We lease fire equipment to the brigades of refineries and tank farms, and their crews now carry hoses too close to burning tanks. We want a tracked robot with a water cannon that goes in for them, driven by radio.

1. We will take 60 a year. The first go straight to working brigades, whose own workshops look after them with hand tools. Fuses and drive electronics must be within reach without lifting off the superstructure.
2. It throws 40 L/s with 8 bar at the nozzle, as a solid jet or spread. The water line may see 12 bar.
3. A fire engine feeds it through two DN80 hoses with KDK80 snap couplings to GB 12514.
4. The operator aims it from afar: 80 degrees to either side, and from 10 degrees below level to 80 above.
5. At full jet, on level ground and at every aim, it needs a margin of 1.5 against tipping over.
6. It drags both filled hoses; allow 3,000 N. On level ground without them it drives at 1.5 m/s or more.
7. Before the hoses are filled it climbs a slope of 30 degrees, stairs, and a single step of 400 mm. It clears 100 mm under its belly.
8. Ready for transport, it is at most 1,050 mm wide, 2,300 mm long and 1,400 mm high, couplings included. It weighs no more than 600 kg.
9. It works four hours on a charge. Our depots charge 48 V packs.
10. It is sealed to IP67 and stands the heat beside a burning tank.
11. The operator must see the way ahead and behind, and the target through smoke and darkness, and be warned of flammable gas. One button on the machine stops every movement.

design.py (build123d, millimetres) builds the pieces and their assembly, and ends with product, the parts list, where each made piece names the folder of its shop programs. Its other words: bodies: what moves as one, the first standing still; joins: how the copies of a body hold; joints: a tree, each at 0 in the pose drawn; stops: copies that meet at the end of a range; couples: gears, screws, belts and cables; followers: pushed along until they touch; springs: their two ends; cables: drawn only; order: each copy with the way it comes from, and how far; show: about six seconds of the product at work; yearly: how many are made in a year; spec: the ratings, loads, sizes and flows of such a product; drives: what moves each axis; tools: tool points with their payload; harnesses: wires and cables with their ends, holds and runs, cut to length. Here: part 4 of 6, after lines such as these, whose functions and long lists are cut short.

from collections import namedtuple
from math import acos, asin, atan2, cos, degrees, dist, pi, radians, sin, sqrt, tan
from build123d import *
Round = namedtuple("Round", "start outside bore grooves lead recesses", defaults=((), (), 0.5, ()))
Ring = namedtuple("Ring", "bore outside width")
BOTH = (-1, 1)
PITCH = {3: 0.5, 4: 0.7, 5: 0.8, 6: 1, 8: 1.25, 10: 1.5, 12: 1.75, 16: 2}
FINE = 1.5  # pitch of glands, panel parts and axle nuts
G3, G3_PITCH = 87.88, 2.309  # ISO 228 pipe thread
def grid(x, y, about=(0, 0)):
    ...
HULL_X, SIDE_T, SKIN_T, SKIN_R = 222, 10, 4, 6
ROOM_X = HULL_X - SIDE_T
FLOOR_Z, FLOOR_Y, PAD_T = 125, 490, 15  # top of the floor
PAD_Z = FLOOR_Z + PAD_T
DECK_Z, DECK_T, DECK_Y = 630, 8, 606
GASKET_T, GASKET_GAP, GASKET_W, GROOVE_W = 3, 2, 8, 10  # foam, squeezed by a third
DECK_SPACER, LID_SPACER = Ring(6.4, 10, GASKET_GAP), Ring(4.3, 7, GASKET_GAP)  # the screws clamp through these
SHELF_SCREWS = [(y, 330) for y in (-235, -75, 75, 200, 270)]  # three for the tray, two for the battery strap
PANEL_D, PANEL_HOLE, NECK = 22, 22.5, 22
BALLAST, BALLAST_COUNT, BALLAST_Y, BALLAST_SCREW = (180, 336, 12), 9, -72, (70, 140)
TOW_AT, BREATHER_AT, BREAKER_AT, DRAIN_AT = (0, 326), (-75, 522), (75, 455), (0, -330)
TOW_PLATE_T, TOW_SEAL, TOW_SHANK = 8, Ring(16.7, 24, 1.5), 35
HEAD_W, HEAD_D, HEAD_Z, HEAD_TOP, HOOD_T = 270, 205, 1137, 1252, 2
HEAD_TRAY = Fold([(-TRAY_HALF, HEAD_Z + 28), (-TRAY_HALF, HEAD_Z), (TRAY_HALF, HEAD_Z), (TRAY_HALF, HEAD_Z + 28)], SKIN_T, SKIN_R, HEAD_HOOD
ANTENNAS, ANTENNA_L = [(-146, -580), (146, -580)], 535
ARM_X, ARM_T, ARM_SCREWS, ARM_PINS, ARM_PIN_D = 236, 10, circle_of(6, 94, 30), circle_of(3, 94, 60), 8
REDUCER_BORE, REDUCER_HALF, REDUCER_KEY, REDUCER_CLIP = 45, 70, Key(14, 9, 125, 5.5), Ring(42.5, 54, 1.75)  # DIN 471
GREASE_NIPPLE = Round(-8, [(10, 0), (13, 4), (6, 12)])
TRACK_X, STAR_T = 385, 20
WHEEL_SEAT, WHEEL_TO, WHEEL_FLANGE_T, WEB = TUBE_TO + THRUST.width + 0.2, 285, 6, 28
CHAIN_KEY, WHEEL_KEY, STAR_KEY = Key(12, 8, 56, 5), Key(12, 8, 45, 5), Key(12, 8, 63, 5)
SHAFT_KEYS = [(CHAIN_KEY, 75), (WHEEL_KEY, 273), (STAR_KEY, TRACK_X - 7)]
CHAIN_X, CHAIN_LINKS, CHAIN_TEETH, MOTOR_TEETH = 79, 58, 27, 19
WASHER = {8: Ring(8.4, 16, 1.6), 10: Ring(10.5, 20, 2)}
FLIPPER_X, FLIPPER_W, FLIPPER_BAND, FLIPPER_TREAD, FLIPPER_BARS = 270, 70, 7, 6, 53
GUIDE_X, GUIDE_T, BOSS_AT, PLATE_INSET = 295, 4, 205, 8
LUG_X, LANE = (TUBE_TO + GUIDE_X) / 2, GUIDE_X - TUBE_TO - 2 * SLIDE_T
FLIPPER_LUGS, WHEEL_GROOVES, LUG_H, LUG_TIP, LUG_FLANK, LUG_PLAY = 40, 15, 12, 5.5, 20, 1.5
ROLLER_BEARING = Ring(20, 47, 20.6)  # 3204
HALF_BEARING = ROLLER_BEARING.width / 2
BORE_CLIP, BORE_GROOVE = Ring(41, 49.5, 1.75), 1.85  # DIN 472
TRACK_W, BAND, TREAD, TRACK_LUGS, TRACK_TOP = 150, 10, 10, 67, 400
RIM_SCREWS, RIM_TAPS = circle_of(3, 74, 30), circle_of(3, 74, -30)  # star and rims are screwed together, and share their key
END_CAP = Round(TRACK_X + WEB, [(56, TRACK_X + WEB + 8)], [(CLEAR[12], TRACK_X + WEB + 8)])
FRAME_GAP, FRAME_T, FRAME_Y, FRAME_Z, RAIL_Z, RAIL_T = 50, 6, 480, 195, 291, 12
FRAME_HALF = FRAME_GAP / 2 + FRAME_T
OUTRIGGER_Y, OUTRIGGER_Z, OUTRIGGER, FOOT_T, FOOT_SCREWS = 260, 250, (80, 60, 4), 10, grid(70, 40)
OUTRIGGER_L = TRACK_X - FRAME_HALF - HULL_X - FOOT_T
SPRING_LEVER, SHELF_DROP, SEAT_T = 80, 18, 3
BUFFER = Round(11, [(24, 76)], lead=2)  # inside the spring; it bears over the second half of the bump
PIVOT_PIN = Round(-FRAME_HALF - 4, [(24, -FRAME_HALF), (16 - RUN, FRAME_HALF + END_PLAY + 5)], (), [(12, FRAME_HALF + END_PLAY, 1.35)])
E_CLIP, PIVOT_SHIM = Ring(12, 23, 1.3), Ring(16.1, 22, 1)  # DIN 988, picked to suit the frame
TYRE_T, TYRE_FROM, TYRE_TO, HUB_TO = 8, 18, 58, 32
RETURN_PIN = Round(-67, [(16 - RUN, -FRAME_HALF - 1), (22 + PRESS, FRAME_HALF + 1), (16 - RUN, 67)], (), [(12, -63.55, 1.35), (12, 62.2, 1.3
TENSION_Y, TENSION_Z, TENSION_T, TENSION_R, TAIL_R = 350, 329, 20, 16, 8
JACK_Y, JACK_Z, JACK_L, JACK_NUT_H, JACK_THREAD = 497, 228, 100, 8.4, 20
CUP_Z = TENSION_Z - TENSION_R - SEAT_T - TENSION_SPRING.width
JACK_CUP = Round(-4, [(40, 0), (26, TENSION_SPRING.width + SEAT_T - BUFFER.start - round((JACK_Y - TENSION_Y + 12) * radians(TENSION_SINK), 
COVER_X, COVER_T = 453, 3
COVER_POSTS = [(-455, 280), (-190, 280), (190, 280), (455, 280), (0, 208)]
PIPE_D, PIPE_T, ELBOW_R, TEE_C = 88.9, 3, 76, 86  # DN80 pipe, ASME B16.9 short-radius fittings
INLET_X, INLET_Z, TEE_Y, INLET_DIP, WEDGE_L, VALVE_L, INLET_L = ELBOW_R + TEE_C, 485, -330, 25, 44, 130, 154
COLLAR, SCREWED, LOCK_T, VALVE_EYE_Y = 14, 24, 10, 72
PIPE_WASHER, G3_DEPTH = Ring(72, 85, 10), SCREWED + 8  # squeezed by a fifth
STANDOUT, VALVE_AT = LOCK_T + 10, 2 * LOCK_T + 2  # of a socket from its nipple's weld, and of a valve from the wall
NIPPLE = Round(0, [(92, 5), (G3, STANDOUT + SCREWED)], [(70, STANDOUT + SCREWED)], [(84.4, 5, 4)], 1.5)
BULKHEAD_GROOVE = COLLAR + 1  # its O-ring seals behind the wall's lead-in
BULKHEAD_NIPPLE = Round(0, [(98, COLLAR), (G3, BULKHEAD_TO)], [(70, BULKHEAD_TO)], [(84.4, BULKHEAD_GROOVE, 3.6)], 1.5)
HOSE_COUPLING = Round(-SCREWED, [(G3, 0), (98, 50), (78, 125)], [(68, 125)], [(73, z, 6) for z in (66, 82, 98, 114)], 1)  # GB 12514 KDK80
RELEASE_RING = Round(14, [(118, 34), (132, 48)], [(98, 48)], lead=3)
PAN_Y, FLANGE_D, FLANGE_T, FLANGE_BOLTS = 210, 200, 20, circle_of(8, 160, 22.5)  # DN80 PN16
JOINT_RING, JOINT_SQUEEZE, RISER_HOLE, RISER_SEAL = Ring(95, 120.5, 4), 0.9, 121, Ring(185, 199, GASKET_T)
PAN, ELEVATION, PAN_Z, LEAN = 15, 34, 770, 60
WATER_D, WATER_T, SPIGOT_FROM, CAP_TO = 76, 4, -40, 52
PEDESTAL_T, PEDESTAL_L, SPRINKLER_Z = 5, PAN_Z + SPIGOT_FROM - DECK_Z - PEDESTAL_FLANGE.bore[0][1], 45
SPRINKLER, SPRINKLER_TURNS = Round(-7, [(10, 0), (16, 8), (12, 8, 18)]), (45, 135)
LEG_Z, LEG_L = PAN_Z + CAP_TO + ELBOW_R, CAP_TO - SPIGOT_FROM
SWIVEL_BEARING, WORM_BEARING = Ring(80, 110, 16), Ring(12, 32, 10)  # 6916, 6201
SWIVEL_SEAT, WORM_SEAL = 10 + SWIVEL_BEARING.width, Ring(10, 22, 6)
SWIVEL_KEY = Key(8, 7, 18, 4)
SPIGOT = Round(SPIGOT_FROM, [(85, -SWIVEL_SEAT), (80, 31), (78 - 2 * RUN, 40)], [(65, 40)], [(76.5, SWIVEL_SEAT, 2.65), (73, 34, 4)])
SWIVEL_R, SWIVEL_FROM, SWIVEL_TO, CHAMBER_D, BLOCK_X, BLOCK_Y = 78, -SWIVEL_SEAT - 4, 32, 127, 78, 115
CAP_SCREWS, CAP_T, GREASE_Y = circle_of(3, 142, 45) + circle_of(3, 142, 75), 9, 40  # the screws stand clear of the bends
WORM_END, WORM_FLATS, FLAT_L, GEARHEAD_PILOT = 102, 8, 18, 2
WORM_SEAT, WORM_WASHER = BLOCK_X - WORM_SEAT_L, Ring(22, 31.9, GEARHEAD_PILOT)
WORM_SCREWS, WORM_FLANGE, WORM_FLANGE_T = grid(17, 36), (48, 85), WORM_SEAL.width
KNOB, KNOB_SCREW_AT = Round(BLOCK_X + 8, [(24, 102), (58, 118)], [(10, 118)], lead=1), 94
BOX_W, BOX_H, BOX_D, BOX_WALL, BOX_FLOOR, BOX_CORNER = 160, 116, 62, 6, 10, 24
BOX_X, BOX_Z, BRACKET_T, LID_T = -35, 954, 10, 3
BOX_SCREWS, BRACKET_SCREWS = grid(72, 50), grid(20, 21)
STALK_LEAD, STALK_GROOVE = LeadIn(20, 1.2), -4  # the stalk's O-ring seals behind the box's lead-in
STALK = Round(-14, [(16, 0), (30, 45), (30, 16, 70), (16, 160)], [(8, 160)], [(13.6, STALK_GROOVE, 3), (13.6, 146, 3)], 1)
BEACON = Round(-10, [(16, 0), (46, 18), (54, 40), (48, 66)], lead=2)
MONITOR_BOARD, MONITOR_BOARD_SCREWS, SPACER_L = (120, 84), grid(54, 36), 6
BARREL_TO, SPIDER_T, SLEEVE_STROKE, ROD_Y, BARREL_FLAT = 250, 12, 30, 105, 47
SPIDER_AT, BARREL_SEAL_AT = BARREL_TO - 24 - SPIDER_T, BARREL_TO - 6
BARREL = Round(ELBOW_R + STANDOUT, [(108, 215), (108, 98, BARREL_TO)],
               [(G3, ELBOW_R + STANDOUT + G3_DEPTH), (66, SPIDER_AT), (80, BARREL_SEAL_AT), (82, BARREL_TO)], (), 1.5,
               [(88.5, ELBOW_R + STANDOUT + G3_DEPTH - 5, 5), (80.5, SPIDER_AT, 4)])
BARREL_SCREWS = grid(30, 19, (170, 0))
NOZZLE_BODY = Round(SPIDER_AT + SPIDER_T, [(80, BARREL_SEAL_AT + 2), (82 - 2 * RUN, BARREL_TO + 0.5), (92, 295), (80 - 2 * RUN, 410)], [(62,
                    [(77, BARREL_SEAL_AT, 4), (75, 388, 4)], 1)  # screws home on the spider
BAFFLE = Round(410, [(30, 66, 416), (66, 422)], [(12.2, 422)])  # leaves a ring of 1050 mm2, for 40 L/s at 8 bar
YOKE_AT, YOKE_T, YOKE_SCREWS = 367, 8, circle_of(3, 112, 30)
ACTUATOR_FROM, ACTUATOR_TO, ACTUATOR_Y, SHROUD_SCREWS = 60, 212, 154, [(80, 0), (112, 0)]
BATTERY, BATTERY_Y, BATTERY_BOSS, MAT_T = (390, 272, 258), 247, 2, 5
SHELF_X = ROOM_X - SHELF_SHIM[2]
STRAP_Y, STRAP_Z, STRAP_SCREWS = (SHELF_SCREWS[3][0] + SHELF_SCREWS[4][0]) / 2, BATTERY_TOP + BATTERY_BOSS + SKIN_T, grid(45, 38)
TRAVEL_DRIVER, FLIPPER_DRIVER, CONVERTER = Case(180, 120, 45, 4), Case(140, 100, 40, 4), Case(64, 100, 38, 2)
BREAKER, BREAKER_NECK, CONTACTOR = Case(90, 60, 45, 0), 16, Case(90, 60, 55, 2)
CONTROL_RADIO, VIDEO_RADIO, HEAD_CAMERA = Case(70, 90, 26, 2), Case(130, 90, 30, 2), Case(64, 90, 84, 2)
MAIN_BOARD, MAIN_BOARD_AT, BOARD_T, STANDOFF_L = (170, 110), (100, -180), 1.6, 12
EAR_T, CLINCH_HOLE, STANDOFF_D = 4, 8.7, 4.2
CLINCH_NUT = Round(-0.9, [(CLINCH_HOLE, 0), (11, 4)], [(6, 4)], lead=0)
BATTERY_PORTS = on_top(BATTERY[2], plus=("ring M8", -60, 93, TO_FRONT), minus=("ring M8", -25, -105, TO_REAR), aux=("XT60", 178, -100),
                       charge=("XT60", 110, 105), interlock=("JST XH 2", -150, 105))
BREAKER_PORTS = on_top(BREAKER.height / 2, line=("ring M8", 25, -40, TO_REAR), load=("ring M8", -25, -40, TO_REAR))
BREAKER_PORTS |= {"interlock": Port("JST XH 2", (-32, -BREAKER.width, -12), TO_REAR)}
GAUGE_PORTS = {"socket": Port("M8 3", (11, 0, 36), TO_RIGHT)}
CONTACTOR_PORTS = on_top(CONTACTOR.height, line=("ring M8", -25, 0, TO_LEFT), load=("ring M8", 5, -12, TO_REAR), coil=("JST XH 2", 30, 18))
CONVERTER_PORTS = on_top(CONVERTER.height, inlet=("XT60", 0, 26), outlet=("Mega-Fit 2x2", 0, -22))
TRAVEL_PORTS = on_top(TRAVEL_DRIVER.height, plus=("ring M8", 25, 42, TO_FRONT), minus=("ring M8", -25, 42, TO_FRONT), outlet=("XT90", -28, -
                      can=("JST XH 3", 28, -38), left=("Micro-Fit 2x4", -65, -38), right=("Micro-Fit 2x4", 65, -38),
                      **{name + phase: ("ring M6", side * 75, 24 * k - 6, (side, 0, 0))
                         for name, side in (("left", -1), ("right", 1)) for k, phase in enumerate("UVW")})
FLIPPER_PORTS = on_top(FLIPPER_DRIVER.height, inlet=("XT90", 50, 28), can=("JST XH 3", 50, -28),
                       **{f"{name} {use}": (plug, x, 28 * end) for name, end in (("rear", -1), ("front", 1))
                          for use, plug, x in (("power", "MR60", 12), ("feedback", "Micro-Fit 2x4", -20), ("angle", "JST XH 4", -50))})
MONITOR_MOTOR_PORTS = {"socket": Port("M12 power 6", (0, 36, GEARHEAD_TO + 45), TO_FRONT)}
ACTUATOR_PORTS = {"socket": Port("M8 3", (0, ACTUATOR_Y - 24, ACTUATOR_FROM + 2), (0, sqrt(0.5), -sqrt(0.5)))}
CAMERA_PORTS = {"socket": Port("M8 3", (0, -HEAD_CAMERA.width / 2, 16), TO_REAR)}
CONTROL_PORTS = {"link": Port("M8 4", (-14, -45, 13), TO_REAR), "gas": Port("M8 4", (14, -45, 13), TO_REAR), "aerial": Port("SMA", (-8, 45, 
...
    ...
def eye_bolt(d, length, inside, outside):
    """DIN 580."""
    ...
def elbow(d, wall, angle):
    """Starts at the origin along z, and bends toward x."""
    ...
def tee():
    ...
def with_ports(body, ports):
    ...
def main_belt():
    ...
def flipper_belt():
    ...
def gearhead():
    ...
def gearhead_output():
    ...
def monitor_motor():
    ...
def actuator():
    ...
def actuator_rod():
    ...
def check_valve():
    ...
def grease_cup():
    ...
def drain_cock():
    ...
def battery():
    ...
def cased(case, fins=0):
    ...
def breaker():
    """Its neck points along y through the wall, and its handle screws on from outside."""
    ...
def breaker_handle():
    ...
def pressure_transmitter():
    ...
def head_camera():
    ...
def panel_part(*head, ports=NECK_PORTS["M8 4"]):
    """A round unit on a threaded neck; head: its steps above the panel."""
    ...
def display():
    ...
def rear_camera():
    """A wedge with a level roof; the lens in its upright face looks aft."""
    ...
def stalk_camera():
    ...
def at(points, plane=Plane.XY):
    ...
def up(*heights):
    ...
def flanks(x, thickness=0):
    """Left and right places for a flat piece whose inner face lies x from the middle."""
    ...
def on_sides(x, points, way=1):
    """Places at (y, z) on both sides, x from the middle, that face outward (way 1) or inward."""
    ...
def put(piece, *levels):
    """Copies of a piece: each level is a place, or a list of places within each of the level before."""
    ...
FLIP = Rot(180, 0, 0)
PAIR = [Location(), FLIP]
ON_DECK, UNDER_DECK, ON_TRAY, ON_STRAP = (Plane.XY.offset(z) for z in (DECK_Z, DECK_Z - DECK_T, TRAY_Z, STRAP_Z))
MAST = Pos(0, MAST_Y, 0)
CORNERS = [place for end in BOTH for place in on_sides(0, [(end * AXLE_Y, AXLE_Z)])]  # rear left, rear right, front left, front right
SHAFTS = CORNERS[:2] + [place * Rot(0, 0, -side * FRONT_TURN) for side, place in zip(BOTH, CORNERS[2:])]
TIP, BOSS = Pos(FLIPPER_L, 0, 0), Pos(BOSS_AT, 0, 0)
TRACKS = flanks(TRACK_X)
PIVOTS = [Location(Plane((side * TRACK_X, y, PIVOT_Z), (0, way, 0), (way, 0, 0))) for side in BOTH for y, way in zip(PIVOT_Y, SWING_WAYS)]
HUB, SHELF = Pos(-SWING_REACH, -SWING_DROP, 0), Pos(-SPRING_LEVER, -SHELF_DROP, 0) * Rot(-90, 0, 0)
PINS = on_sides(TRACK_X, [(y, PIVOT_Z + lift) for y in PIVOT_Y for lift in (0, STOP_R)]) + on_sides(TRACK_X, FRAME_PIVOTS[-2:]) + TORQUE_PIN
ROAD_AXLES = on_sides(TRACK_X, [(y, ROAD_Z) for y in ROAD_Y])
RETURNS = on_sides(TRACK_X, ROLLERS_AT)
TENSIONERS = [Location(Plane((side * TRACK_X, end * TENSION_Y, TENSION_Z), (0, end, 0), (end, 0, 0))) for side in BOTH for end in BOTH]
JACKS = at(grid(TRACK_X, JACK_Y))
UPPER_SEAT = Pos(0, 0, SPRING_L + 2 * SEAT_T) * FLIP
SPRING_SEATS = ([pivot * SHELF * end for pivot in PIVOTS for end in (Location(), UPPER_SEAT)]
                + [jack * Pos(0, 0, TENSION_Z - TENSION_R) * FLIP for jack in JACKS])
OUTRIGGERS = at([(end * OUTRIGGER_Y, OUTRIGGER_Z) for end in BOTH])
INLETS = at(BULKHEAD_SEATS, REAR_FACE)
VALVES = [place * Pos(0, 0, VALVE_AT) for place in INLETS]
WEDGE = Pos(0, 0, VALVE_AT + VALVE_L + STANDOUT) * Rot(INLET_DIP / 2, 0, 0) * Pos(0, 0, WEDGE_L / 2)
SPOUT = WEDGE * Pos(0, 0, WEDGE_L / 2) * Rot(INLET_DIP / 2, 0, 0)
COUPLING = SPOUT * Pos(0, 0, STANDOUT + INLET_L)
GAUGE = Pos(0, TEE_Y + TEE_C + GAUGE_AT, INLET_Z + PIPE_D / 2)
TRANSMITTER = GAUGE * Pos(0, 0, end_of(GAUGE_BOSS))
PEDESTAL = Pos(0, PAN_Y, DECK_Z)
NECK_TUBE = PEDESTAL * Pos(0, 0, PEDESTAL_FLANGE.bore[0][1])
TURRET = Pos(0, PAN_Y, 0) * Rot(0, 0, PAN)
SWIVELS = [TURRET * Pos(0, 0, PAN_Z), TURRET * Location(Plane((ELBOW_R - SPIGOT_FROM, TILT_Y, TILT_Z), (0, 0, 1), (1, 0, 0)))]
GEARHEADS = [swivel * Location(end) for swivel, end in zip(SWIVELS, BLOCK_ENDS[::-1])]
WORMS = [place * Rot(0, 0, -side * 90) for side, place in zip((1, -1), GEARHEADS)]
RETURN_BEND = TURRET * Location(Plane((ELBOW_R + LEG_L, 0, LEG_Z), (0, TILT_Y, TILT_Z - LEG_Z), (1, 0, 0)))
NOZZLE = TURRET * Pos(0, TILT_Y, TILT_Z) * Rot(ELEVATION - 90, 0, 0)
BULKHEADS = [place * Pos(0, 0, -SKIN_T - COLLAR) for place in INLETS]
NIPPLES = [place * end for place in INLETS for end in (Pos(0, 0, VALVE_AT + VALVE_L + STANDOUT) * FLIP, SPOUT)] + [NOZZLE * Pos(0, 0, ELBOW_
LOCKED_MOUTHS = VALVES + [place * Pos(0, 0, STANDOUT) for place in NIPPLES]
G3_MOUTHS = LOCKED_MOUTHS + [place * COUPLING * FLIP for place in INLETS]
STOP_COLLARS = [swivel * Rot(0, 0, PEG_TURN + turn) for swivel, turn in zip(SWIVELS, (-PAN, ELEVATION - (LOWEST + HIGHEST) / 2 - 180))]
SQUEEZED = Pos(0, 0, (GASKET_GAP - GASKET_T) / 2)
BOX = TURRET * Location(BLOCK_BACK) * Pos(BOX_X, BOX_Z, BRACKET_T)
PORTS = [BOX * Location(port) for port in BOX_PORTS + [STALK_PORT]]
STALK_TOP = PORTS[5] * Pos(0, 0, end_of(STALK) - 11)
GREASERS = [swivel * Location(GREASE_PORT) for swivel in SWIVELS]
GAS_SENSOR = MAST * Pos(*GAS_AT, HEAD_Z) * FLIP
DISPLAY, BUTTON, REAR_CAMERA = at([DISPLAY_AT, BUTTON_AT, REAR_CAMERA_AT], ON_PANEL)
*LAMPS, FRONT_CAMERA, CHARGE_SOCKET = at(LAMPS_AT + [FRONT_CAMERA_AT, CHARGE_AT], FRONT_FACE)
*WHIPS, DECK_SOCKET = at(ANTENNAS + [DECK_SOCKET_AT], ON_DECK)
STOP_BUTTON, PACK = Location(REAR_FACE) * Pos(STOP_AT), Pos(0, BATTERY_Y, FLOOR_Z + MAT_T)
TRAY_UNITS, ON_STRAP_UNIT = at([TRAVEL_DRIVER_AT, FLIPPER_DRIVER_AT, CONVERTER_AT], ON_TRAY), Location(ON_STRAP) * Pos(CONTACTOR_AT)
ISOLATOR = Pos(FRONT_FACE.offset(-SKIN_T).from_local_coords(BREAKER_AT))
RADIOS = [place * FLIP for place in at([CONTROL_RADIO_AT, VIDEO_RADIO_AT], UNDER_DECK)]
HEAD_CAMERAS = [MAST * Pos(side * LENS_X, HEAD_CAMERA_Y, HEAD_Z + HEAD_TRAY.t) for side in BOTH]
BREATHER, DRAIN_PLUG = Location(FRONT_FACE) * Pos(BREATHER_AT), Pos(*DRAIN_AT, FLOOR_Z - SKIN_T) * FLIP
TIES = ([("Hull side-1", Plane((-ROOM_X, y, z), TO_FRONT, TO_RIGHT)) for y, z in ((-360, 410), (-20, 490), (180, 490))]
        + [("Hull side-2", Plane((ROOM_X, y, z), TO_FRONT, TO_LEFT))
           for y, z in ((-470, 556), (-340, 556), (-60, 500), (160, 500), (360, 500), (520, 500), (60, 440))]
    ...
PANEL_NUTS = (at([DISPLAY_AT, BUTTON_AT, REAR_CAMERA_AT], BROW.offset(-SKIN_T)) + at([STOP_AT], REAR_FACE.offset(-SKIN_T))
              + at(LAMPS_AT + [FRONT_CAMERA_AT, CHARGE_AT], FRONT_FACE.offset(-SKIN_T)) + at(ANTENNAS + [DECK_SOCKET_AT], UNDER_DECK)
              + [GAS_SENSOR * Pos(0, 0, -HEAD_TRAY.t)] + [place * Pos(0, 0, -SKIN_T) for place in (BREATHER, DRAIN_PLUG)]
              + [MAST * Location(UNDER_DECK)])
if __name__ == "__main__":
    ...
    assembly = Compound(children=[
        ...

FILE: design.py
        *put(ring(WASHER[10]), CORNERS, TIP, up(ARM_X - WASHER[10].width, GUIDE_X + GUIDE_T)),  # Tip washer
        *put(button_screw(10, 25), CORNERS, TIP, up(ARM_X - WASHER[10].width), FLIP),  # Inner tip screw
        *put(button_screw(10, 16), CORNERS, TIP, up(GUIDE_X + GUIDE_T + WASHER[10].width)),  # Outer tip screw
        *put(make_tip_roller(), CORNERS, TIP),  # Tip roller
        *put(bearing_outer(ROLLER_BEARING), CORNERS, TIP, up(LUG_X - HALF_BEARING)),  # Tip bearing outer
        *put(bearing_inner(ROLLER_BEARING), CORNERS, TIP, up(LUG_X - HALF_BEARING)),  # Tip bearing inner
        *put(circlip(BORE_CLIP, 8), CORNERS, TIP, up(LUG_X + HALF_BEARING + 0.05)),  # Tip circlip
        *put(flipper_belt(), CORNERS, up(FLIPPER_X)),  # Flipper belt

        *put(make_shaft_spacer(), SHAFTS),  # Shaft spacer
        *put(parallel_key(STAR_KEY, 40), SHAFTS, up(SHAFT_KEYS[2][1])),  # Star key
        *put(make_sprocket_star(), SHAFTS, up(TRACK_X - STAR_T / 2)),  # Sprocket star
        *put(make_sprocket_rim(), SHAFTS, up(TRACK_X), PAIR[::-1]),  # Sprocket rim
        *put(cap_screw(10, 55), SHAFTS, at(RIM_SCREWS), up(TRACK_X + WEB)),  # Rim screw
        *put(make_end_cap(), CORNERS),  # End cap
        *put(cap_screw(12, 30), CORNERS, up(end_of(END_CAP))),  # End screw
        *put(make_frame_plate(), TRACKS, up(-FRAME_HALF, FRAME_GAP / 2)),  # Frame plate
        *put(make_frame_rail(), at([(side * TRACK_X, 0, RAIL_Z) for side in BOTH])),  # Frame rail
        *put(make_jack_seat(), JACKS, up(JACK_Z - RAIL_T)),  # Jack seat
        *put(make_outrigger(), flanks(HULL_X + FOOT_T, OUTRIGGER_L), OUTRIGGERS),  # Outrigger
        *put(make_outrigger_foot(), flanks(HULL_X, FOOT_T), OUTRIGGERS),  # Outrigger foot
        *put(button_screw(10, 20), on_sides(ROOM_X, [(end * OUTRIGGER_Y + y, OUTRIGGER_Z + z) for end in BOTH for y, z in FOOT_SCREWS], -1)),  # Foot screw
        *put(make_cover_post(), on_sides(0, COVER_POSTS)),  # Cover post
        *put(make_swing_arm(), PIVOTS),  # Swing arm
        *put(make_swing_bush(), PIVOTS + TENSIONERS),  # Swing bush
        *put(make_pivot_pin(), PINS),  # Pivot pin
        *put(ring(PIVOT_SHIM), PINS, up(FRAME_HALF)),  # Pivot shim
        *put(circlip(E_CLIP, 10), PINS, up(PIVOT_PIN.grooves[0][1])),  # Pivot clip
        *put(make_spring_seat(), SPRING_SEATS),  # Spring seat
        *put(turned(BUFFER), PIVOTS, SHELF, UPPER_SEAT),  # Bump buffer
        *put(make_road_spring(), PIVOTS, SHELF, up(SEAT_T)),  # Road spring
        *put(bearing_outer(ROLLER_BEARING), PIVOTS, HUB, up(-HALF_BEARING)),  # Road bearing outer
        *put(bearing_inner(ROLLER_BEARING), PIVOTS, HUB, up(-HALF_BEARING)),  # Road bearing inner
        *put(circlip(BORE_CLIP, 8), PIVOTS, HUB, up(HALF_BEARING + 0.05)),  # Road circlip
        *put(make_road_wheel(), ROAD_AXLES, PAIR),  # Road wheel
        *put(make_road_tyre(), ROAD_AXLES, PAIR),  # Road tyre
        *put(make_road_axle(), ROAD_AXLES),  # Road axle
        *put(nut(20, 30, 18, 6), ROAD_AXLES, up(HUB_TO)),  # Axle nut
        *put(make_tension_arm(), TENSIONERS, up(-TENSION_T / 2)),  # Tension arm
        *put(make_tension_spring(), JACKS, up(CUP_Z)),  # Tension spring
        *put(make_return_pin(), RETURNS),  # Return pin
        *put(make_return_roller(), RETURNS, PAIR),  # Return roller
        *put(circlip(E_CLIP, 10), RETURNS, PAIR, up(RETURN_PIN.grooves[1][1])),  # Roller clip
        *put(make_jack_cup(), JACKS, up(CUP_Z)),  # Jack cup
        *put(turned(Round(-JACK_L, [(10, 0)])), JACKS, up(CUP_Z + JACK_CUP.start + JACK_THREAD)),  # Jack stud
        *put(nut(10, 16, JACK_NUT_H), JACKS, up(JACK_Z)),  # Jack nut
        *put(nut(10, 16, 5), JACKS, up(JACK_Z + JACK_NUT_H)),  # Jack lock nut
        *put(main_belt(), TRACKS),  # Main belt
        *put(make_side_cover(), flanks(COVER_X, COVER_T)),  # Side cover
        *put(button_screw(6, 12), on_sides(COVER_X + COVER_T, COVER_POSTS)),  # Cover screw

        *put(make_bulkhead_nipple(), BULKHEADS),  # Bulkhead nipple
        *put(o_ring(84, 2.65), BULKHEADS, up(BULKHEAD_GROOVE + 1.8)),  # Bulkhead O-ring
        *put(make_nipple(), NIPPLES),  # Nipple
        *put(make_lock_ring(), LOCKED_MOUTHS + [place * Pos(0, 0, LOCK_T) for place in INLETS]),  # Lock ring
        *put(ring(PIPE_WASHER), G3_MOUTHS, up((SCREWED + G3_DEPTH - PIPE_WASHER.width) / 2)),  # Pipe gasket
        *put(make_inlet_pipe(), INLETS, up(-SKIN_T - COLLAR), FLIP),  # Inlet pipe
        *put(elbow(PIPE_D, PIPE_T, 90), [Location(Plane((side * INLET_X, TEE_Y - ELBOW_R, INLET_Z), (-side, 0, 0), (0, 1, 0))) for side in BOTH]
             + [Location(Plane((0, PAN_Y - ELBOW_R, INLET_Z), (0, 0, 1), (0, 1, 0)))]),  # Manifold elbow
        *put(tee(), Pos(0, TEE_Y, INLET_Z)),  # Manifold tee
        *put(make_main_pipe(), Pos(0, TEE_Y + TEE_C, INLET_Z), Rot(-90, 0, 0)),  # Main pipe
        *put(make_gauge_boss(), GAUGE),  # Gauge boss
        *put(with_ports(pressure_transmitter(), GAUGE_PORTS), TRANSMITTER),  # Pressure transmitter

        *put(make_riser_pipe(), Pos(0, PAN_Y, INLET_Z + ELBOW_R)),  # Riser pipe
        *put(make_riser_flange(), PEDESTAL),  # Riser flange
        *put(make_riser_seal(), PEDESTAL, up(-DECK_T - GASKET_GAP), SQUEEZED),  # Riser seal
        *put(make_flange_gasket(), PEDESTAL, up(-JOINT_RING.width + JOINT_SQUEEZE / 2)),  # Flange gasket
        *put(check_valve(), VALVES),  # Check valve
        *put(drain_cock(), VALVES, at([(0, VALVE_L / 2)], Plane.XZ.offset(66))),  # Drain cock
        *put(make_inlet_wedge(), INLETS, WEDGE),  # Inlet wedge
        *put(make_inlet_body(), INLETS, SPOUT, up(STANDOUT)),  # Inlet body
        *put(eye_bolt(8, 13, 20, 36), INLETS, SPOUT, up(STANDOUT), Location(INLET_BACK)),  # Inlet eye
        *put(turned(HOSE_COUPLING), INLETS, COUPLING),  # Hose coupling
        *put(turned(RELEASE_RING), INLETS, COUPLING),  # Release ring

        *put(make_pedestal_flange(), PEDESTAL),  # Pedestal flange
        *put(hexagon_bolt(16, 45, 24, 10), PEDESTAL, at(FLANGE_BOLTS), up(FLANGE_T)),  # Flange bolt
        *put(make_pedestal_tube(), NECK_TUBE),  # Pedestal tube
        *put(turned(SPRINKLER), NECK_TUBE, [Location(radial(turn, PIPE_D / 2, SPRINKLER_Z)) for turn in SPRINKLER_TURNS]),  # Sprinkler
        *put(make_swivel_spigot(), SWIVELS),  # Swivel spigot
        *put(make_stop_collar(), STOP_COLLARS, up(SPIGOT_FROM + 2)),  # Stop collar
        *put(make_swivel_housing(), SWIVELS),  # Swivel housing
        *put(cap_screw(8, 12), SWIVELS, Location(PEG_FACE)),  # Stop screw
        *put(bearing_outer(SWIVEL_BEARING), SWIVELS, up(-SWIVEL_SEAT, 10)),  # Swivel bearing outer
        *put(bearing_inner(SWIVEL_BEARING), SWIVELS, up(-SWIVEL_SEAT, 10)),  # Swivel bearing inner
        *put(parallel_key(SWIVEL_KEY, 80), SWIVELS),  # Swivel key
        *put(make_worm_wheel(), SWIVELS),  # Worm wheel
        *put(circlip(Ring(76.5, 86, 2.5), 6), SWIVELS, up(SPIGOT.grooves[0][1] + 0.05)),  # Swivel circlip
        *put(o_ring(73, 3), SWIVELS, up(SPIGOT.grooves[1][1] + 2)),  # Swivel O-ring
        *put(make_swivel_cap(), SWIVELS),  # Swivel cap
        *put(cap_screw(6, 20), SWIVELS, at(CAP_SCREWS), up(SWIVEL_TO + CAP_T)),  # Cap screw
        *put(make_worm(), WORMS),  # Worm
        *put(bearing_outer(WORM_BEARING), GEARHEADS, PAIR, up(WORM_SEAT)),  # Worm bearing outer
        *put(bearing_inner(WORM_BEARING), GEARHEADS, PAIR, up(WORM_SEAT)),  # Worm bearing inner
        *put(ring(WORM_WASHER), GEARHEADS, FLIP, up(BLOCK_X - GEARHEAD_PILOT)),  # Worm washer
        *put(make_worm_cover(), GEARHEADS, FLIP, up(BLOCK_X)),  # Worm cover
        *put(ring(WORM_SEAL), GEARHEADS, FLIP, up(BLOCK_X)),  # Worm seal
        *put(cap_screw(5, 12), GEARHEADS, PAIR, at(WORM_SCREWS), up(BLOCK_X + WORM_FLANGE_T)),  # Worm screw
        *put(gearhead(), GEARHEADS[0]),  # Pan gearhead
        *put(gearhead(), GEARHEADS[1]),  # Tilt gearhead
        *put(gearhead_output(), WORMS[0]),  # Pan output
        *put(gearhead_output(), WORMS[1]),  # Tilt output
        *put(with_ports(monitor_motor(), MONITOR_MOTOR_PORTS), GEARHEADS[0]),  # Pan motor
        *put(with_ports(monitor_motor(), MONITOR_MOTOR_PORTS), GEARHEADS[1]),  # Tilt motor
        *put(make_hand_knob(), WORMS[0], FLIP),  # Hand knob
        *put(set_screw(5, 8), WORMS[0], FLIP, at([(0, KNOB_SCREW_AT)], Plane.YZ.offset(WORM_FLATS / 2 + 8))),  # Knob screw
        *put(turned(GREASE_NIPPLE), GREASERS[0]),  # Grease nipple
        *put(grease_cup(), GREASERS[1]),  # Grease cup
        *put(elbow(WATER_D, WATER_T, 90), [TURRET * Pos(0, 0, PAN_Z + CAP_TO), NOZZLE * Pos(0, 0, ELBOW_R) * FLIP]),  # Monitor elbow
        *put(make_leg_pipe(), TURRET, Pos(ELBOW_R, 0, LEG_Z), Rot(0, 90, 0)),  # Leg pipe
        *put(elbow(WATER_D, WATER_T, 180), RETURN_BEND),  # Return bend
        *put(make_box_bracket(), BOX, up(-BRACKET_T)),  # Box bracket
        *put(cap_screw(6, 20), SWIVELS[0], at(BRACKET_SCREWS, BLOCK_BACK.offset(BRACKET_T))),  # Bracket screw
        *put(make_monitor_box(), BOX),  # Monitor box
        *put(button_screw(6, 20), BOX, at(BOX_SCREWS), up(-BRACKET_T), FLIP),  # Box screw
        *put(board_spacer(), BOX, at(MONITOR_BOARD_SCREWS), up(BOX_FLOOR)),  # Board spacer
        *put(make_monitor_board(), BOX, up(BOX_FLOOR + SPACER_L)),  # Monitor board
        *put(cap_screw(3, 6), BOX, at(MONITOR_BOARD_SCREWS), up(BOX_FLOOR + SPACER_L + BOARD_T)),  # Spacer screw
        *put(make_box_gasket(), BOX, up(BOX_D), SQUEEZED),  # Box gasket
        *put(ring(LID_SPACER), BOX, at(BOX_SCREWS), up(BOX_D)),  # Lid spacer
        *put(make_box_lid(), BOX, up(BOX_D + GASKET_GAP)),  # Box lid
        *put(button_screw(4, 12), BOX, at(BOX_SCREWS), up(BOX_D + GASKET_GAP + LID_T)),  # Lid screw
        *put(gland(9), [PORTS[k] for k in (0, 1, 3)]),  # Gland
        *put(gland(5.6), PORTS[2]),  # Nozzle gland
        *put(make_stalk(), PORTS[5]),  # Stalk
        *put(o_ring(13.5, 1.8), PORTS[5], up(STALK_GROOVE + 1.5)),  # Stalk O-ring
        *put(nut(16, 19, 5), PORTS[5], up(-BOX_WALL), FLIP),  # Stalk nut
        *put(stalk_camera(), STALK_TOP),  # Stalk camera
        *put(turned(BEACON), PORTS[4]),  # Beacon

        *put(make_barrel(), NOZZLE),  # Barrel
        *put(make_spider(), NOZZLE, up(SPIDER_AT)),  # Spider
        *put(make_nozzle_body(), NOZZLE),  # Nozzle body
        *put(o_ring(77, 3), NOZZLE, up(BARREL_SEAL_AT + 2)),  # Barrel O-ring
        *put(make_stem(), NOZZLE),  # Stem
        *put(make_baffle(), NOZZLE),  # Baffle
        *put(nut(12, 18, 10.8, 3.6), NOZZLE, [Pos(0, 0, SPIDER_AT) * FLIP, Pos(0, 0, end_of(BAFFLE))]),  # Stem nut
        *put(o_ring(75, 3), NOZZLE, up(NOZZLE_BODY.grooves[1][1] + 2)),  # Nozzle O-ring
        *put(make_pattern_sleeve(), NOZZLE),  # Pattern sleeve
        *put(make_bumper(), NOZZLE),  # Bumper
        *put(make_yoke(), NOZZLE, up(YOKE_AT)),  # Yoke
        *put(cap_screw(5, 16), NOZZLE, at(YOKE_SCREWS), up(YOKE_AT), FLIP),  # Yoke screw
        *put(with_ports(actuator(), ACTUATOR_PORTS), NOZZLE),  # Actuator
        *put(actuator_rod(), NOZZLE, Pos(0, ROD_Y, 0)),  # Actuator rod
        *put(cap_screw(8, 20), NOZZLE, Pos(0, ROD_Y, YOKE_AT + YOKE_T)),  # Rod screw
        *put(cap_screw(6, 16), NOZZLE, at(BARREL_SCREWS, BARREL_BELLY.offset(8))),  # Actuator screw
        *put(make_shroud(), NOZZLE),  # Shroud
        *put(button_screw(5, 10), NOZZLE, at(SHROUD_SCREWS, BARREL_BELLY.offset(ACTUATOR_Y + 3 - BARREL_FLAT))),  # Shroud screw

        *put(make_ballast_plate(), Pos(0, BALLAST_Y, PAD_Z), up(*[k * BALLAST[2] for k in range(BALLAST_COUNT)])),  # Ballast plate
        *put(cap_screw(10, 120), Pos(0, BALLAST_Y, PAD_Z), at(grid(*BALLAST_SCREW)), up(BALLAST_COUNT * BALLAST[2])),  # Ballast screw
        *put(make_battery_mat(), Pos(0, BATTERY_Y, FLOOR_Z)),  # Battery mat
        *put(with_ports(battery(), BATTERY_PORTS), PACK),  # Battery
        *put(make_battery_strap()),  # Battery strap
        *put(button_screw(8, 16), at([(x, STRAP_Y + y) for x, y in STRAP_SCREWS], ON_STRAP)),  # Strap screw
        *put(make_tray()),  # Tray
        *put(turned(CLINCH_NUT), on_sides(SHELF_X - SKIN_T, SHELF_SCREWS, -1)),  # Clinch nut
        *put(slotted_shim(), on_sides(SHELF_X, SHELF_SCREWS)),  # Shelf shim
        *put(button_screw(6, 20), on_sides(HULL_X, SHELF_SCREWS)),  # Shelf screw
        *put(with_ports(cased(TRAVEL_DRIVER, 20), TRAVEL_PORTS), TRAY_UNITS[0]),  # Travel driver
        *put(with_ports(cased(FLIPPER_DRIVER, 15), FLIPPER_PORTS), TRAY_UNITS[1]),  # Flipper driver
        *put(with_ports(cased(CONVERTER, 6), CONVERTER_PORTS), TRAY_UNITS[2]),  # Converter
        *put(with_ports(breaker(), BREAKER_PORTS), ISOLATOR),  # Breaker
        *put(breaker_handle(), at([BREAKER_AT], FRONT_FACE)),  # Breaker handle
        *put(with_ports(cased(CONTACTOR), CONTACTOR_PORTS), ON_STRAP_UNIT),  # Contactor
        *put(cap_screw(4, 8), at(TRAY_TAPS, ON_TRAY) + at(STRAP_TAPS, ON_STRAP), up(EAR_T)),  # Unit screw
        *put(ring(Ring(3, STANDOFF_D, STANDOFF_L)), at(STANDOFFS, ON_TRAY), up(-SKIN_T)),  # Standoff
        *put(make_main_board(), at([MAIN_BOARD_AT], ON_TRAY), up(STANDOFF_L - SKIN_T)),  # Main board
        *put(cap_screw(3, 6), at(STANDOFFS, ON_TRAY), up(STANDOFF_L - SKIN_T + BOARD_T)),  # Board screw
        *put(with_ports(cased(CONTROL_RADIO), CONTROL_PORTS), RADIOS[0]),  # Control radio
        *put(with_ports(cased(VIDEO_RADIO), VIDEO_PORTS), RADIOS[1]),  # Video radio
        *put(cap_screw(4, 12), at(RADIO_TAPS, UNDER_DECK), FLIP, up(EAR_T)),  # Radio screw
        *put(with_ports(head_camera(), CAMERA_PORTS), HEAD_CAMERAS[0]),  # Day camera
        *put(with_ports(head_camera(), CAMERA_PORTS), HEAD_CAMERAS[1]),  # Thermal camera
        *put(cap_screw(4, 8), MAST, at(CAMERA_TAPS), up(HEAD_Z + HEAD_TRAY.t + EAR_T)),  # Camera screw
        *put(panel_part((30, 8)), GAS_SENSOR),  # Gas sensor
        *put(panel_part((26, 10), (18, 14, 50), (14, ANTENNA_L), ports=NECK_PORTS["SMA"]), WHIPS),  # Antenna
        *put(panel_part((28, 5), ports=DECK_PORTS), DECK_SOCKET),  # Deck socket
        *put(display(), DISPLAY),  # Display
        *put(panel_part((26, 3), (19, 6)), BUTTON),  # Power button
        *put(rear_camera(), REAR_CAMERA),  # Rear camera
        *put(panel_part((30, 12), (20, 22), (40, 34)), STOP_BUTTON),  # Stop button
        *put(panel_part((56, 76, 16), (76, 42)), LAMPS),  # Lamp
        *put(panel_part((44, 24), (30, 32)), FRONT_CAMERA),  # Front camera
        *put(panel_part((34, 4), (28, 20), ports=NECK_PORTS["lead"]), CHARGE_SOCKET),  # Charge socket
        *put(panel_part((30, 9), ports={}), BREATHER),  # Breather
        *put(panel_part((32, 6), ports={}), DRAIN_PLUG),  # Drain plug
        *put(nut(PANEL_D, 27, 5), PANEL_NUTS, FLIP),  # Panel nut
        *put(tie_mount(), [Location(seat) for _, seat in TIES]),  # Tie mount
    ])


# ======== Pieces

RED, BLACK, GREY, SLATE = "#a8141f paint", "#17181a paint", "#77797c paint", "#2b3442 paint"
SHEET, ALUMINIUM, STEEL, SHAFT_STEEL = "aluminium 5052-H32", "aluminium 6061-T6", "mild steel S235", "alloy steel 42CrMo4"
STAINLESS, BRONZE, BLACK_ANODISED = "stainless steel 304", "phosphor bronze", "#1b1c1e anodised"
MADE = [
    (SHEET, BLACK, ["Hull side", "Hull floor", "Front wall", "Rear wall", "Hull rim", "Torque lug", "Motor pad", "Guide plate", "Battery strap",
                    "Pusher block", "Battery chock", "Ballast pad", "Wheel flange"]),
    (SHEET, RED, ["Deck", "Left wing", "Right wing", "Wing floor", "Wing end", "Wing hatch", "Mast foot", "Head tray", "Head hood", "Head end",
                  "Worm cover", "Box bracket", "Service lid"]),
    (SHEET, GREY, ["Side cover", "Box lid"]),
    (SHEET, SLATE, ["Rear panel"]),
    (SHEET, "aluminium", ["Tray", "Tow plate"]),
    (ALUMINIUM, RED, ["Mast column", "Swivel housing"]),
    (ALUMINIUM, GREY, ["Monitor box"]),
    (ALUMINIUM, SLATE, ["Inlet body"]),
    (ALUMINIUM, BLACK_ANODISED, ["Axle housing", "Arm plate", "Arm boss", "Flipper wheel", "Tip roller", "Sprocket rim", "Swing arm", "Road wheel",
                                 "Spring seat", "Shaft spacer", "Shaft collar", "Hand knob", "Yoke", "Baffle", "Arm post", "Tension arm"]),
    (ALUMINIUM, "#85868a anodised", ["Barrel", "Nozzle body", "Stalk"]),
    (ALUMINIUM, "anodised aluminium", ["Pattern sleeve"]),
    (STEEL, BLACK, ["Frame plate", "Frame rail", "Outrigger", "Outrigger foot", "Cover post", "Jack seat", "Ballast plate"]),
    ("wear steel 450 HB", BLACK, ["Sprocket star"]),
    (SHAFT_STEEL, "nickel steel", ["Flipper tube", "Countershaft", "Pivot pin"]),
    ("steel C45", "nickel steel", ["Wheel shaft"]),
    ("case-hardening steel 16MnCr5", "blackened steel", ["Flipper gear", "Flipper pinion"]),
    (STAINLESS, "stainless steel", ["End cap", "Tip axle", "Tip spacer", "Road axle", "Return pin", "Nipple", "Inlet pipe", "Main pipe",
                                    "Riser pipe", "Riser flange", "Inlet wedge", "Spider", "Stem", "Bulkhead nipple", "Jack cup", "Lock ring", "Gauge boss"]),
    (STAINLESS, RED, ["Pedestal flange", "Pedestal tube", "Swivel spigot", "Swivel cap", "Leg pipe", "Stop collar"]),
    ("stainless steel 303", "stainless steel", ["Worm"]),
    (BRONZE, "bronze", ["Counter bush", "Swing bush", "Worm wheel"]),
    ("spring steel", BLACK, ["Road spring", "Tension spring"]),
    ("acetal (POM)", "black plastic", ["Return roller", "Slide plate", "Guide bush"]),
    ("PA12", RED, ["Shroud"]),
    ("rubber CR", "black rubber", ["Road tyre", "Bumper", "Battery mat", "Hatch seal"]),
    ("rubber NBR", "black rubber", ["Flange gasket"]),
    ("foam", "black foam", ["Deck gasket", "Box gasket", "Service gasket", "Panel gasket", "Riser seal"]),  # closed-cell EPDM
    ("FR4", "green plastic", ["Main board", "Monitor board"]),
]
pieces = {name: {"folder": name.lower().replace(" ", "_"), "material": material, "finish": finish} for material, finish, names in MADE for name in names}


def threads(male, d, pitch, start, end, points=((0, 0),), plane=Plane.XY):
    return [{"male": male, "d": d, "pitch": pitch, "from": plane.from_local_coords((*p, start)), "to": plane.from_local_coords((*p, end))} for p in points]


def bought(name, finish=None, material=None, grams=None, **more):
    return {key: value for key, value in dict(bought=name, finish=finish, material=material, grams=grams, **more).items() if value}


def bearing(stem, name, grams=0):
    return {f"{stem} outer": bought(name, "steel", "steel", round(0.7 * grams)), f"{stem} inner": bought(name, "steel", "steel", round(0.3 * grams))}


def panel_unit(name, grams, finish="black plastic"):
    return bought(name, finish, "aluminium", grams, threads=threads(True, PANEL_D, FINE, 0, -NECK))


pieces["Nipple"]["threads"] = threads(True, G3, G3_PITCH, end_of(NIPPLE), sum(NIPPLE.grooves[0][1:]))
pieces["Lock ring"]["threads"] = threads(False, G3, G3_PITCH, 0, -LOCK_T)
pieces["Bulkhead nipple"]["threads"] = threads(True, G3, G3_PITCH, end_of(BULKHEAD_NIPPLE), sum(BULKHEAD_NIPPLE.grooves[0][1:]))
pieces["Inlet body"]["threads"] = threads(False, G3, G3_PITCH, 0, G3_DEPTH - 5) + threads(False, G3, G3_PITCH, INLET_L, INLET_L + 5 - G3_DEPTH)
pieces["Barrel"]["threads"] = (threads(False, G3, G3_PITCH, BARREL.start, BARREL.start + G3_DEPTH - 5)
                               + threads(False, 80, 2, BARREL_SEAL_AT, SPIDER_AT + 4))
pieces["Nozzle body"]["threads"] = threads(True, 80, 2, NOZZLE_BODY.start, BARREL_SEAL_AT)
pieces["Stalk"]["threads"] = threads(True, 16, FINE, STALK.start, STALK_GROOVE) + threads(True, 16, FINE, end_of(STALK), end_of(STALK) - 11)
pieces["Monitor box"]["threads"] = [t for port in BOX_PORTS for t in threads(False, 16, FINE, 0, -BOX_WALL, plane=port)]

TRAVEL_DRIVE = "brushless gear motor 48 V 3 kW 3000 rpm with brake and encoder, right-angle planetary reducer 12:1"
FLIPPER_DRIVE = ("brushless gear motor 48 V 750 W 3000 rpm with brake, planetary 15:1 and hollow-shaft worm reducer 50:1, slip clutch 900 N m, "
                 "output encoder, and torque arm with rubber bush")
PAN_DRIVE, TILT_DRIVE = (f"planetary gear motor 24 V 3.2 A 50 W {rpm} rpm with multi-turn absolute encoder, IP67" for rpm in (120, 80))
PUSH_ROD = "linear actuator 24 V 20 W 500 N, stroke 30, with limit switches, IP67"
SNAP_COUPLING = "fire hose snap coupling KDK80 with G3 thread"
# Screws come with a coat to DIN 267-27, which locks them and seals tapped holes; those in plain holes of the hull have an O-ring under the head.
pieces |= {name: bought(f"{standard} precoated", "stainless steel", STAINLESS) for name, standard in {
    "Deck screw": "ISO7380 M6x20", "Ledge screw": "ISO7380 M6x25", "Wing screw": "ISO7380 M6x12", "Hatch screw": "ISO7380 M4x12",
    "Panel screw": "ISO7380 M4x10", "Mast screw": "ISO7380 M8x16", "Hood screw": "ISO7380 M4x6", "Service screw": "ISO10642 M4x8",
    "Bush screw": "ISO7380 M6x16", "Motor screw": "ISO4762 M8x25", "Arm screw": "ISO4762 M8x20", "Sprocket screw": "ISO4026 M8x10",
    "Boss screw": "ISO4762 M6x60", "Inner tip screw": "ISO7380 M10x25", "Outer tip screw": "ISO7380 M10x16", "End screw": "ISO4762 M12x30",
    "Cover screw": "ISO7380 M6x12", "Flange bolt": "ISO4017 M16x45", "Cap screw": "ISO4762 M6x20", "Stop screw": "ISO4762 M8x12",
    "Worm screw": "ISO4762 M5x12", "Knob screw": "ISO4026 M5x8", "Bracket screw": "ISO4762 M6x20", "Box screw": "ISO7380 M6x20",
    "Spacer screw": "ISO4762 M3x6", "Lid screw": "ISO7380 M4x12", "Yoke screw": "ISO4762 M5x16", "Rod screw": "ISO4762 M8x20",
    "Actuator screw": "ISO4762 M6x16", "Shroud screw": "ISO7380 M5x10", "Strap screw": "ISO7380 M8x16", "Dog screw": "ISO4762 M12x20",
    "Unit screw": "ISO4762 M4x8", "Board screw": "ISO4762 M3x6", "Radio screw": "ISO4762 M4x12", "Camera screw": "ISO4762 M4x8",
    "Housing screw": "ISO7380 M8x20 self-sealing", "Rim screw": "ISO4762 M10x55", "Foot screw": "ISO7380 M10x20 self-sealing",
    "Shelf screw": "ISO7380 M6x20 self-sealing", "Ballast screw": "ISO4762 M10x120"}.items()}
pieces |= {name: bought(standard, "stainless steel", STAINLESS) for name, standard in {
    "Tow nut": "ISO7040 M16", "Axle nut": "ISO10511 M20x1.5", "Stem nut": "ISO7040 M12", "Jack stud": f"ROD M10x{JACK_L}", "Jack nut": "ISO4032 M10",
    "Jack lock nut": "ISO4035 M10", "Pusher screw": "ISO4017 M10x70", "Pusher nut": "ISO4035 M10", "Motor washer": "ISO7089 M8",
    "Tip washer": "ISO7089 M10"}.items()}
pieces |= {name: bought(standard) for name, standard in {
    "Clinch nut": "CLINCH M6", "Hatch nut": "CLINCH M4", "Standoff": "STANDOFF M3x12", "Gland": "GLAND M16",
    "Pivot clip": "DIN6799 12", "Roller clip": "DIN6799 12",
    "Housing O-ring": "ORING 112x2.5", "Counter O-ring": "ORING 31x2.5", "Swivel O-ring": "ORING 73x3", "Nozzle O-ring": "ORING 75x3",
    "Bush O-ring": "ORING 42x2.5", "Bulkhead O-ring": "ORING 84x2.65", "Barrel O-ring": "ORING 77x3", "Stalk O-ring": "ORING 13.5x1.8"}.items()}
pieces |= {name: bought("stainless circlip DIN 472 47", "stainless steel", "spring steel", flexible=True) for name in ("Tip circlip", "Road circlip")}
pieces |= {name: bought(f"parallel key DIN 6885 A {key.width}x{key.height}x{key.length}", "steel", "steel") for name, key in {
    "Reducer key": REDUCER_KEY, "Chain key": CHAIN_KEY, "Wheel key": WHEEL_KEY, "Star key": STAR_KEY, "Swivel key": SWIVEL_KEY}.items()}
pieces |= {name: bought(f"circlip DIN 471 {d}", "blackened steel", "spring steel", flexible=True)
           for name, d in {"Gear circlip": 68, "Reducer circlip": REDUCER_BORE, "Shaft circlip": 40, "Swivel circlip": 80}.items()}
pieces |= {
    **bearing("Tube bearing", "tapered roller bearing 32914 70x100x20", 490),
    **bearing("Tip bearing", "double-row ball bearing 3204-2RS 20x47x20.6", 160),
    **bearing("Road bearing", "double-row ball bearing 3204-2RS 20x47x20.6", 160),
    **bearing("Swivel bearing", "stainless ball bearing 6916-2RS 80x110x16", 380),
    **bearing("Worm bearing", "BEARING 6201"),
    "Needle bearing": bought("drawn cup needle bearing HK4520", "steel", "steel", 56),
    "Thrust washer": bought("bronze thrust washer 45x66x2", "bronze", "bronze"),
    "Tube seal": bought("lip seal DIN 3760 80x100x10 NBR", "black rubber", "rubber NBR"),
    "Shaft seal": bought("lip seal G45x52x4 NBR", "black rubber", "rubber NBR"),
    "Worm seal": bought("lip seal DIN 3760 10x22x6 NBR", "black rubber", "rubber NBR"),
    "Pipe gasket": bought("flat gasket for G3 couplings 72x85x10 EPDM", "black rubber", "rubber EPDM"),
    "Tow washer": bought("bonded sealing washer M16, 16.7x24x1.5", "stainless steel", STAINLESS),
    "Worm washer": bought("support washer DIN 988 S 22x32x2", "steel", "steel"),
    "Gear shim": bought("shim ring DIN 988 70x90x1", "steel", "steel"),
    "Pinion shim": bought("shim ring DIN 988 35x45x0.5", "steel", "steel"),
    "Pivot shim": bought("stainless shim ring DIN 988 16x22x1", "stainless steel", STAINLESS),
    "Shelf shim": bought("slotted shim 28 x 28 x 1", "stainless steel", STAINLESS),
    "Bump buffer": bought("polyurethane spring buffer 24 x 65, 80 Shore A", "black rubber", "rubber PU"),
    "Deck spacer": bought("spacer ring 6.4x10x2", "stainless steel", STAINLESS),
    "Lid spacer": bought("spacer ring 4.3x7x2", "stainless steel", STAINLESS),
    "Arm pin": bought("heavy coiled pin ISO 8748 8x20", "stainless steel", "stainless steel 420"),  # 8.3 across when free, drawn nearly closed
    "Flipper reducer": bought(FLIPPER_DRIVE, "#4d6f99 paint", "aluminium", 13500),
    "Flipper motor": bought(FLIPPER_DRIVE, BLACK, "aluminium", 3300),
    "Flipper output": bought(FLIPPER_DRIVE, "steel", "steel", 1300),
    "Travel reducer": bought(TRAVEL_DRIVE, "aluminium", "aluminium", 7500),
    "Travel motor": bought(TRAVEL_DRIVE, BLACK, "aluminium", 9000),
    "Travel output": bought(TRAVEL_DRIVE, "steel", "steel", 1500),

    "Motor sprocket": bought(f"chain sprocket 12B-1, {MOTOR_TEETH} hardened teeth, bore 32", "blackened steel", "steel",
                             threads=threads(False, 8, PITCH[8], 10.7, 0.3, plane=OVER_KEY)),
    "Chain wheel": bought(f"chain sprocket 12B-1, {CHAIN_TEETH} hardened teeth, bore 40", "blackened steel", "steel"),
    "Chain": bought(f"self-lubricating roller chain ISO 606 12B-1, {CHAIN_LINKS} links", "blackened steel", "steel", 1330),
    "Main belt": bought(f"flame-resistant rubber track belt with aramid cord, 150 wide, {TRACK_LUGS} lugs", "black rubber", "rubber"),
    "Flipper belt": bought(f"flame-resistant corded rubber track belt with nylon lining, 70 wide, {FLIPPER_LUGS} lugs", "black rubber", "rubber"),
    "Tow eye": bought("eye bolt DIN 580 M16 with long shank", "zinc steel", "steel", threads=threads(True, 16, PITCH[16], 0, -TOW_SHANK)),
    "Inlet eye": bought("stainless eye bolt DIN 580 M8", "stainless steel", STAINLESS, threads=threads(True, 8, PITCH[8], 0, -13)),
    "Head window": bought("clear zinc sulphide window 56 x 3", "#1c2630 plastic", "glass"),  # a crystal that passes light and heat rays
    "Manifold elbow": bought("butt-weld elbow 90 degrees 88.9x3, short radius", "stainless steel", STAINLESS),
    "Manifold tee": bought("butt-weld tee 88.9x3", "stainless steel", STAINLESS),
    "Monitor elbow": bought("butt-weld elbow 90 degrees 76x4, short radius", RED, STAINLESS),
    "Return bend": bought("butt-weld return bend 180 degrees 76x4, short radius", RED, STAINLESS),
    "Check valve": bought("swing check valve G3 PN16", "#45484c paint", "aluminium", 1900,
                          threads=threads(False, G3, G3_PITCH, 0, G3_DEPTH) + threads(False, G3, G3_PITCH, VALVE_L, VALVE_L - G3_DEPTH)
                          + threads(False, 16, FINE, 66, 54, [(0, VALVE_L / 2)], Plane.XZ)),
    "Drain cock": bought("drain cock M16x1.5 PN16", "nickel steel", "brass", 220, threads=threads(True, 16, FINE, 0, -10)),
    "Hose coupling": bought(SNAP_COUPLING, BLACK_ANODISED, "aluminium", threads=threads(True, G3, G3_PITCH, 0, -SCREWED)),
    "Release ring": bought(SNAP_COUPLING, "#c8321e plastic", "aluminium"),
    "Sprinkler": bought("flat-fan spray nozzle M10x1 taper", "brass", "brass", threads=threads(True, 10, 1, 0, SPRINKLER.start)),
    **dict.fromkeys(("Grease nipple", "Counter nipple"),
                    bought("grease nipple DIN 71412 M10", "zinc steel", "steel", threads=threads(True, 10, PITCH[10], 0, GREASE_NIPPLE.start))),
    "Grease cup": bought("screw-down grease cup M10", "zinc steel", "steel", 90, threads=threads(True, 10, PITCH[10], 0, -8)),
    "Pan gearhead": bought(PAN_DRIVE, BLACK, "aluminium", 900),
    "Pan output": bought(PAN_DRIVE, "steel", "steel", 60),
    "Pan motor": bought(PAN_DRIVE, RED, "aluminium", 1300),
    "Tilt gearhead": bought(TILT_DRIVE, BLACK, "aluminium", 900),
    "Tilt output": bought(TILT_DRIVE, "steel", "steel", 60),
    "Tilt motor": bought(TILT_DRIVE, BLACK, "aluminium", 1300),
    "Actuator": bought(PUSH_ROD, GREY, "aluminium", 950,
                       threads=threads(False, 5, PITCH[5], ACTUATOR_Y - BARREL_FLAT, ACTUATOR_Y - BARREL_FLAT - 12, SHROUD_SCREWS, BARREL_BELLY)),
    "Actuator rod": bought(PUSH_ROD, "stainless steel", "steel", 150, threads=threads(False, 8, PITCH[8], YOKE_AT, YOKE_AT - 16)),
    "Board spacer": bought("hexagon spacer M3x6, male and female", "brass", "brass",
                           threads=threads(True, 3, PITCH[3], 0, -5) + threads(False, 3, PITCH[3], SPACER_L, 0.8)),
    "Stalk camera": bought("aiming camera 12 V 2 W with swivel head and 130 degree lens, IP68", GREY, "aluminium", 220, threads=threads(False, 16, FINE, 0, 14)),
    "Beacon": bought("sound and light alarm 24 V 3 W, IP67", "#6f6264 plastic", "PC", 120, threads=threads(True, 16, FINE, 0, BEACON.start)),
    "Battery": bought("LiFePO4 battery pack 48 V 100 Ah with BMS protection, thermistors, main relay with interlock loop, "
                      "30 A fused charge inlet and 12 A fused outlet",
                      "#27488a paint", "steel", 42000, threads=threads(False, 8, PITCH[8], BATTERY[2] + BATTERY_BOSS, BATTERY[2] - 14, BATTERY_TAPS)),
    "Travel driver": bought("two-channel brushless motor driver 48 V 2 x 75 A (160 A peak), input limit 125 A, CAN, brake outputs, 40 A fused outlet",
                            BLACK_ANODISED, "aluminium", 1500),
    "Flipper driver": bought("two-channel brushless motor driver 48 V 2 x 20 A (40 A peak), CAN, brake outputs", BLACK_ANODISED, "aluminium", 800),
    "Converter": bought("DC-DC converter 48 V to 24 V 480 W with enable input", "aluminium", "aluminium", 520),
    "Breaker": bought("DC circuit breaker and isolator switch 80 V 125 A with auxiliary contact", "#d8d8d2 plastic", "PA6", 300,
                      threads=threads(True, PANEL_D, FINE, 0, -BREAKER_NECK, plane=Plane.XZ)),
    "Breaker handle": bought("rotary handle M22x1.5 with panel seal, IP67", "#d01818 plastic", "PA6", 60,
                             threads=threads(False, PANEL_D, FINE, 0, BREAKER_NECK - 2)),
    "Contactor": bought("DC contactor 200 A with precharge, coil 24 V 4 W", "black plastic", "PA6", 450),
    "Control radio": bought("remote control radio 12 V 5 W", "aluminium", "aluminium", 220),
    "Video radio": bought("five-channel video encoder and radio 24 V 12 W, with two 12 V camera outlets", BLACK_ANODISED, "aluminium", 420),
    "Day camera": bought("zoom camera 12 V 3 W, IP67", BLACK, "aluminium", 450),
    "Thermal camera": bought("thermal camera 12 V 3 W, IP67", BLACK, "aluminium", 400),
    "Pressure transmitter": bought("pressure transmitter 16 bar, 12 V 0.2 W, output 0 to 5 V, M10 with seal", "stainless steel", STAINLESS, 80,
                                   threads=threads(True, 10, PITCH[10], 0, -9)),
    "Gas sensor": panel_unit("flammable gas, temperature and humidity sensor 12 V 1 W, CAN", 90, "stainless steel"),
    "Antenna": panel_unit("whip antenna 50 ohm with sealed bulkhead base", 170),
    "Deck socket": panel_unit("bulkhead socket M17 6-pole, IP68", 60),
    "Display": panel_unit("status display 12 V 2 W, CAN, IP67", 160, "#7f84b8 plastic"),
    "Power button": panel_unit("latching push switch 22 mm, IP67", 40),
    "Rear camera": panel_unit("reversing camera 12 V 1 W in a wedge housing, IP68", 140, SLATE),
    "Stop button": panel_unit("emergency stop switch 22 mm, IP67", 60, "#d01818 plastic"),
    "Lamp": panel_unit("LED lamp 24 V 18 W, IP68", 280, "aluminium"),
    "Front camera": panel_unit("driving camera 12 V 1 W, IP68", 110),
    "Charge socket": panel_unit("charge socket 58 V 25 A with cap, IP68", 60),
    "Mast gland": panel_unit("cable gland M22x1.5 with three-hole seal, IP68", 45, "nickel steel"),
    "Breather": panel_unit("membrane vent M22x1.5, IP68", 25, "stainless steel"),
    "Drain plug": panel_unit("sealed drain plug M22x1.5", 60, "stainless steel"),
    "Stalk nut": bought("lock nut M16x1.5", "nickel steel", "brass", threads=threads(False, 16, FINE, 0, 5)),
    "Nozzle gland": bought("cable gland M16x1.5 with reducing seal", "black plastic", "PA6", threads=threads(True, 16, FINE, 0, -8)),
    "Tie mount": bought("self-adhesive cable tie mount 28 x 28", "black plastic", "PA6"),
    "Panel nut": bought("lock nut M22x1.5", "nickel steel", "brass", threads=threads(False, PANEL_D, FINE, 0, 5)),
}


# ======== Bodies, joints and the order of assembly

def copies(k, *items):
    """The copies that belong to the k-th like assembly; an item is a piece, or (piece, how many each has)."""
    counted = [(item, 1) if isinstance(item, str) else item for item in items]
    return [f"{piece}-{k * count + i + 1}" for piece, count in counted for i in range(count)]


def one(k, piece):
    return f"{piece}-{k + 1}"


def toward(place, local=(0, 0, 1)):
    return (place * Pos(*local)).position - place.position


def step(what, way=(0, 0, 1), travel=60, **more):
    return {"put": [what] if isinstance(what, str) else what, "from": way, "travel": travel, **more}


def led(what, *path):
    return {"put": [what] if isinstance(what, str) else what, "path": path}


def group(name, first, *steps):
    return {"group": name, "steps": [{"put": [first] if isinstance(first, str) else first}, *steps]}


def hinge(name, on, moves, place, axis=(1, 0, 0), **more):
    return {"name": name, "type": "hinge", "on": on, "moves": moves, "at": place.position, "axis": axis, **more}
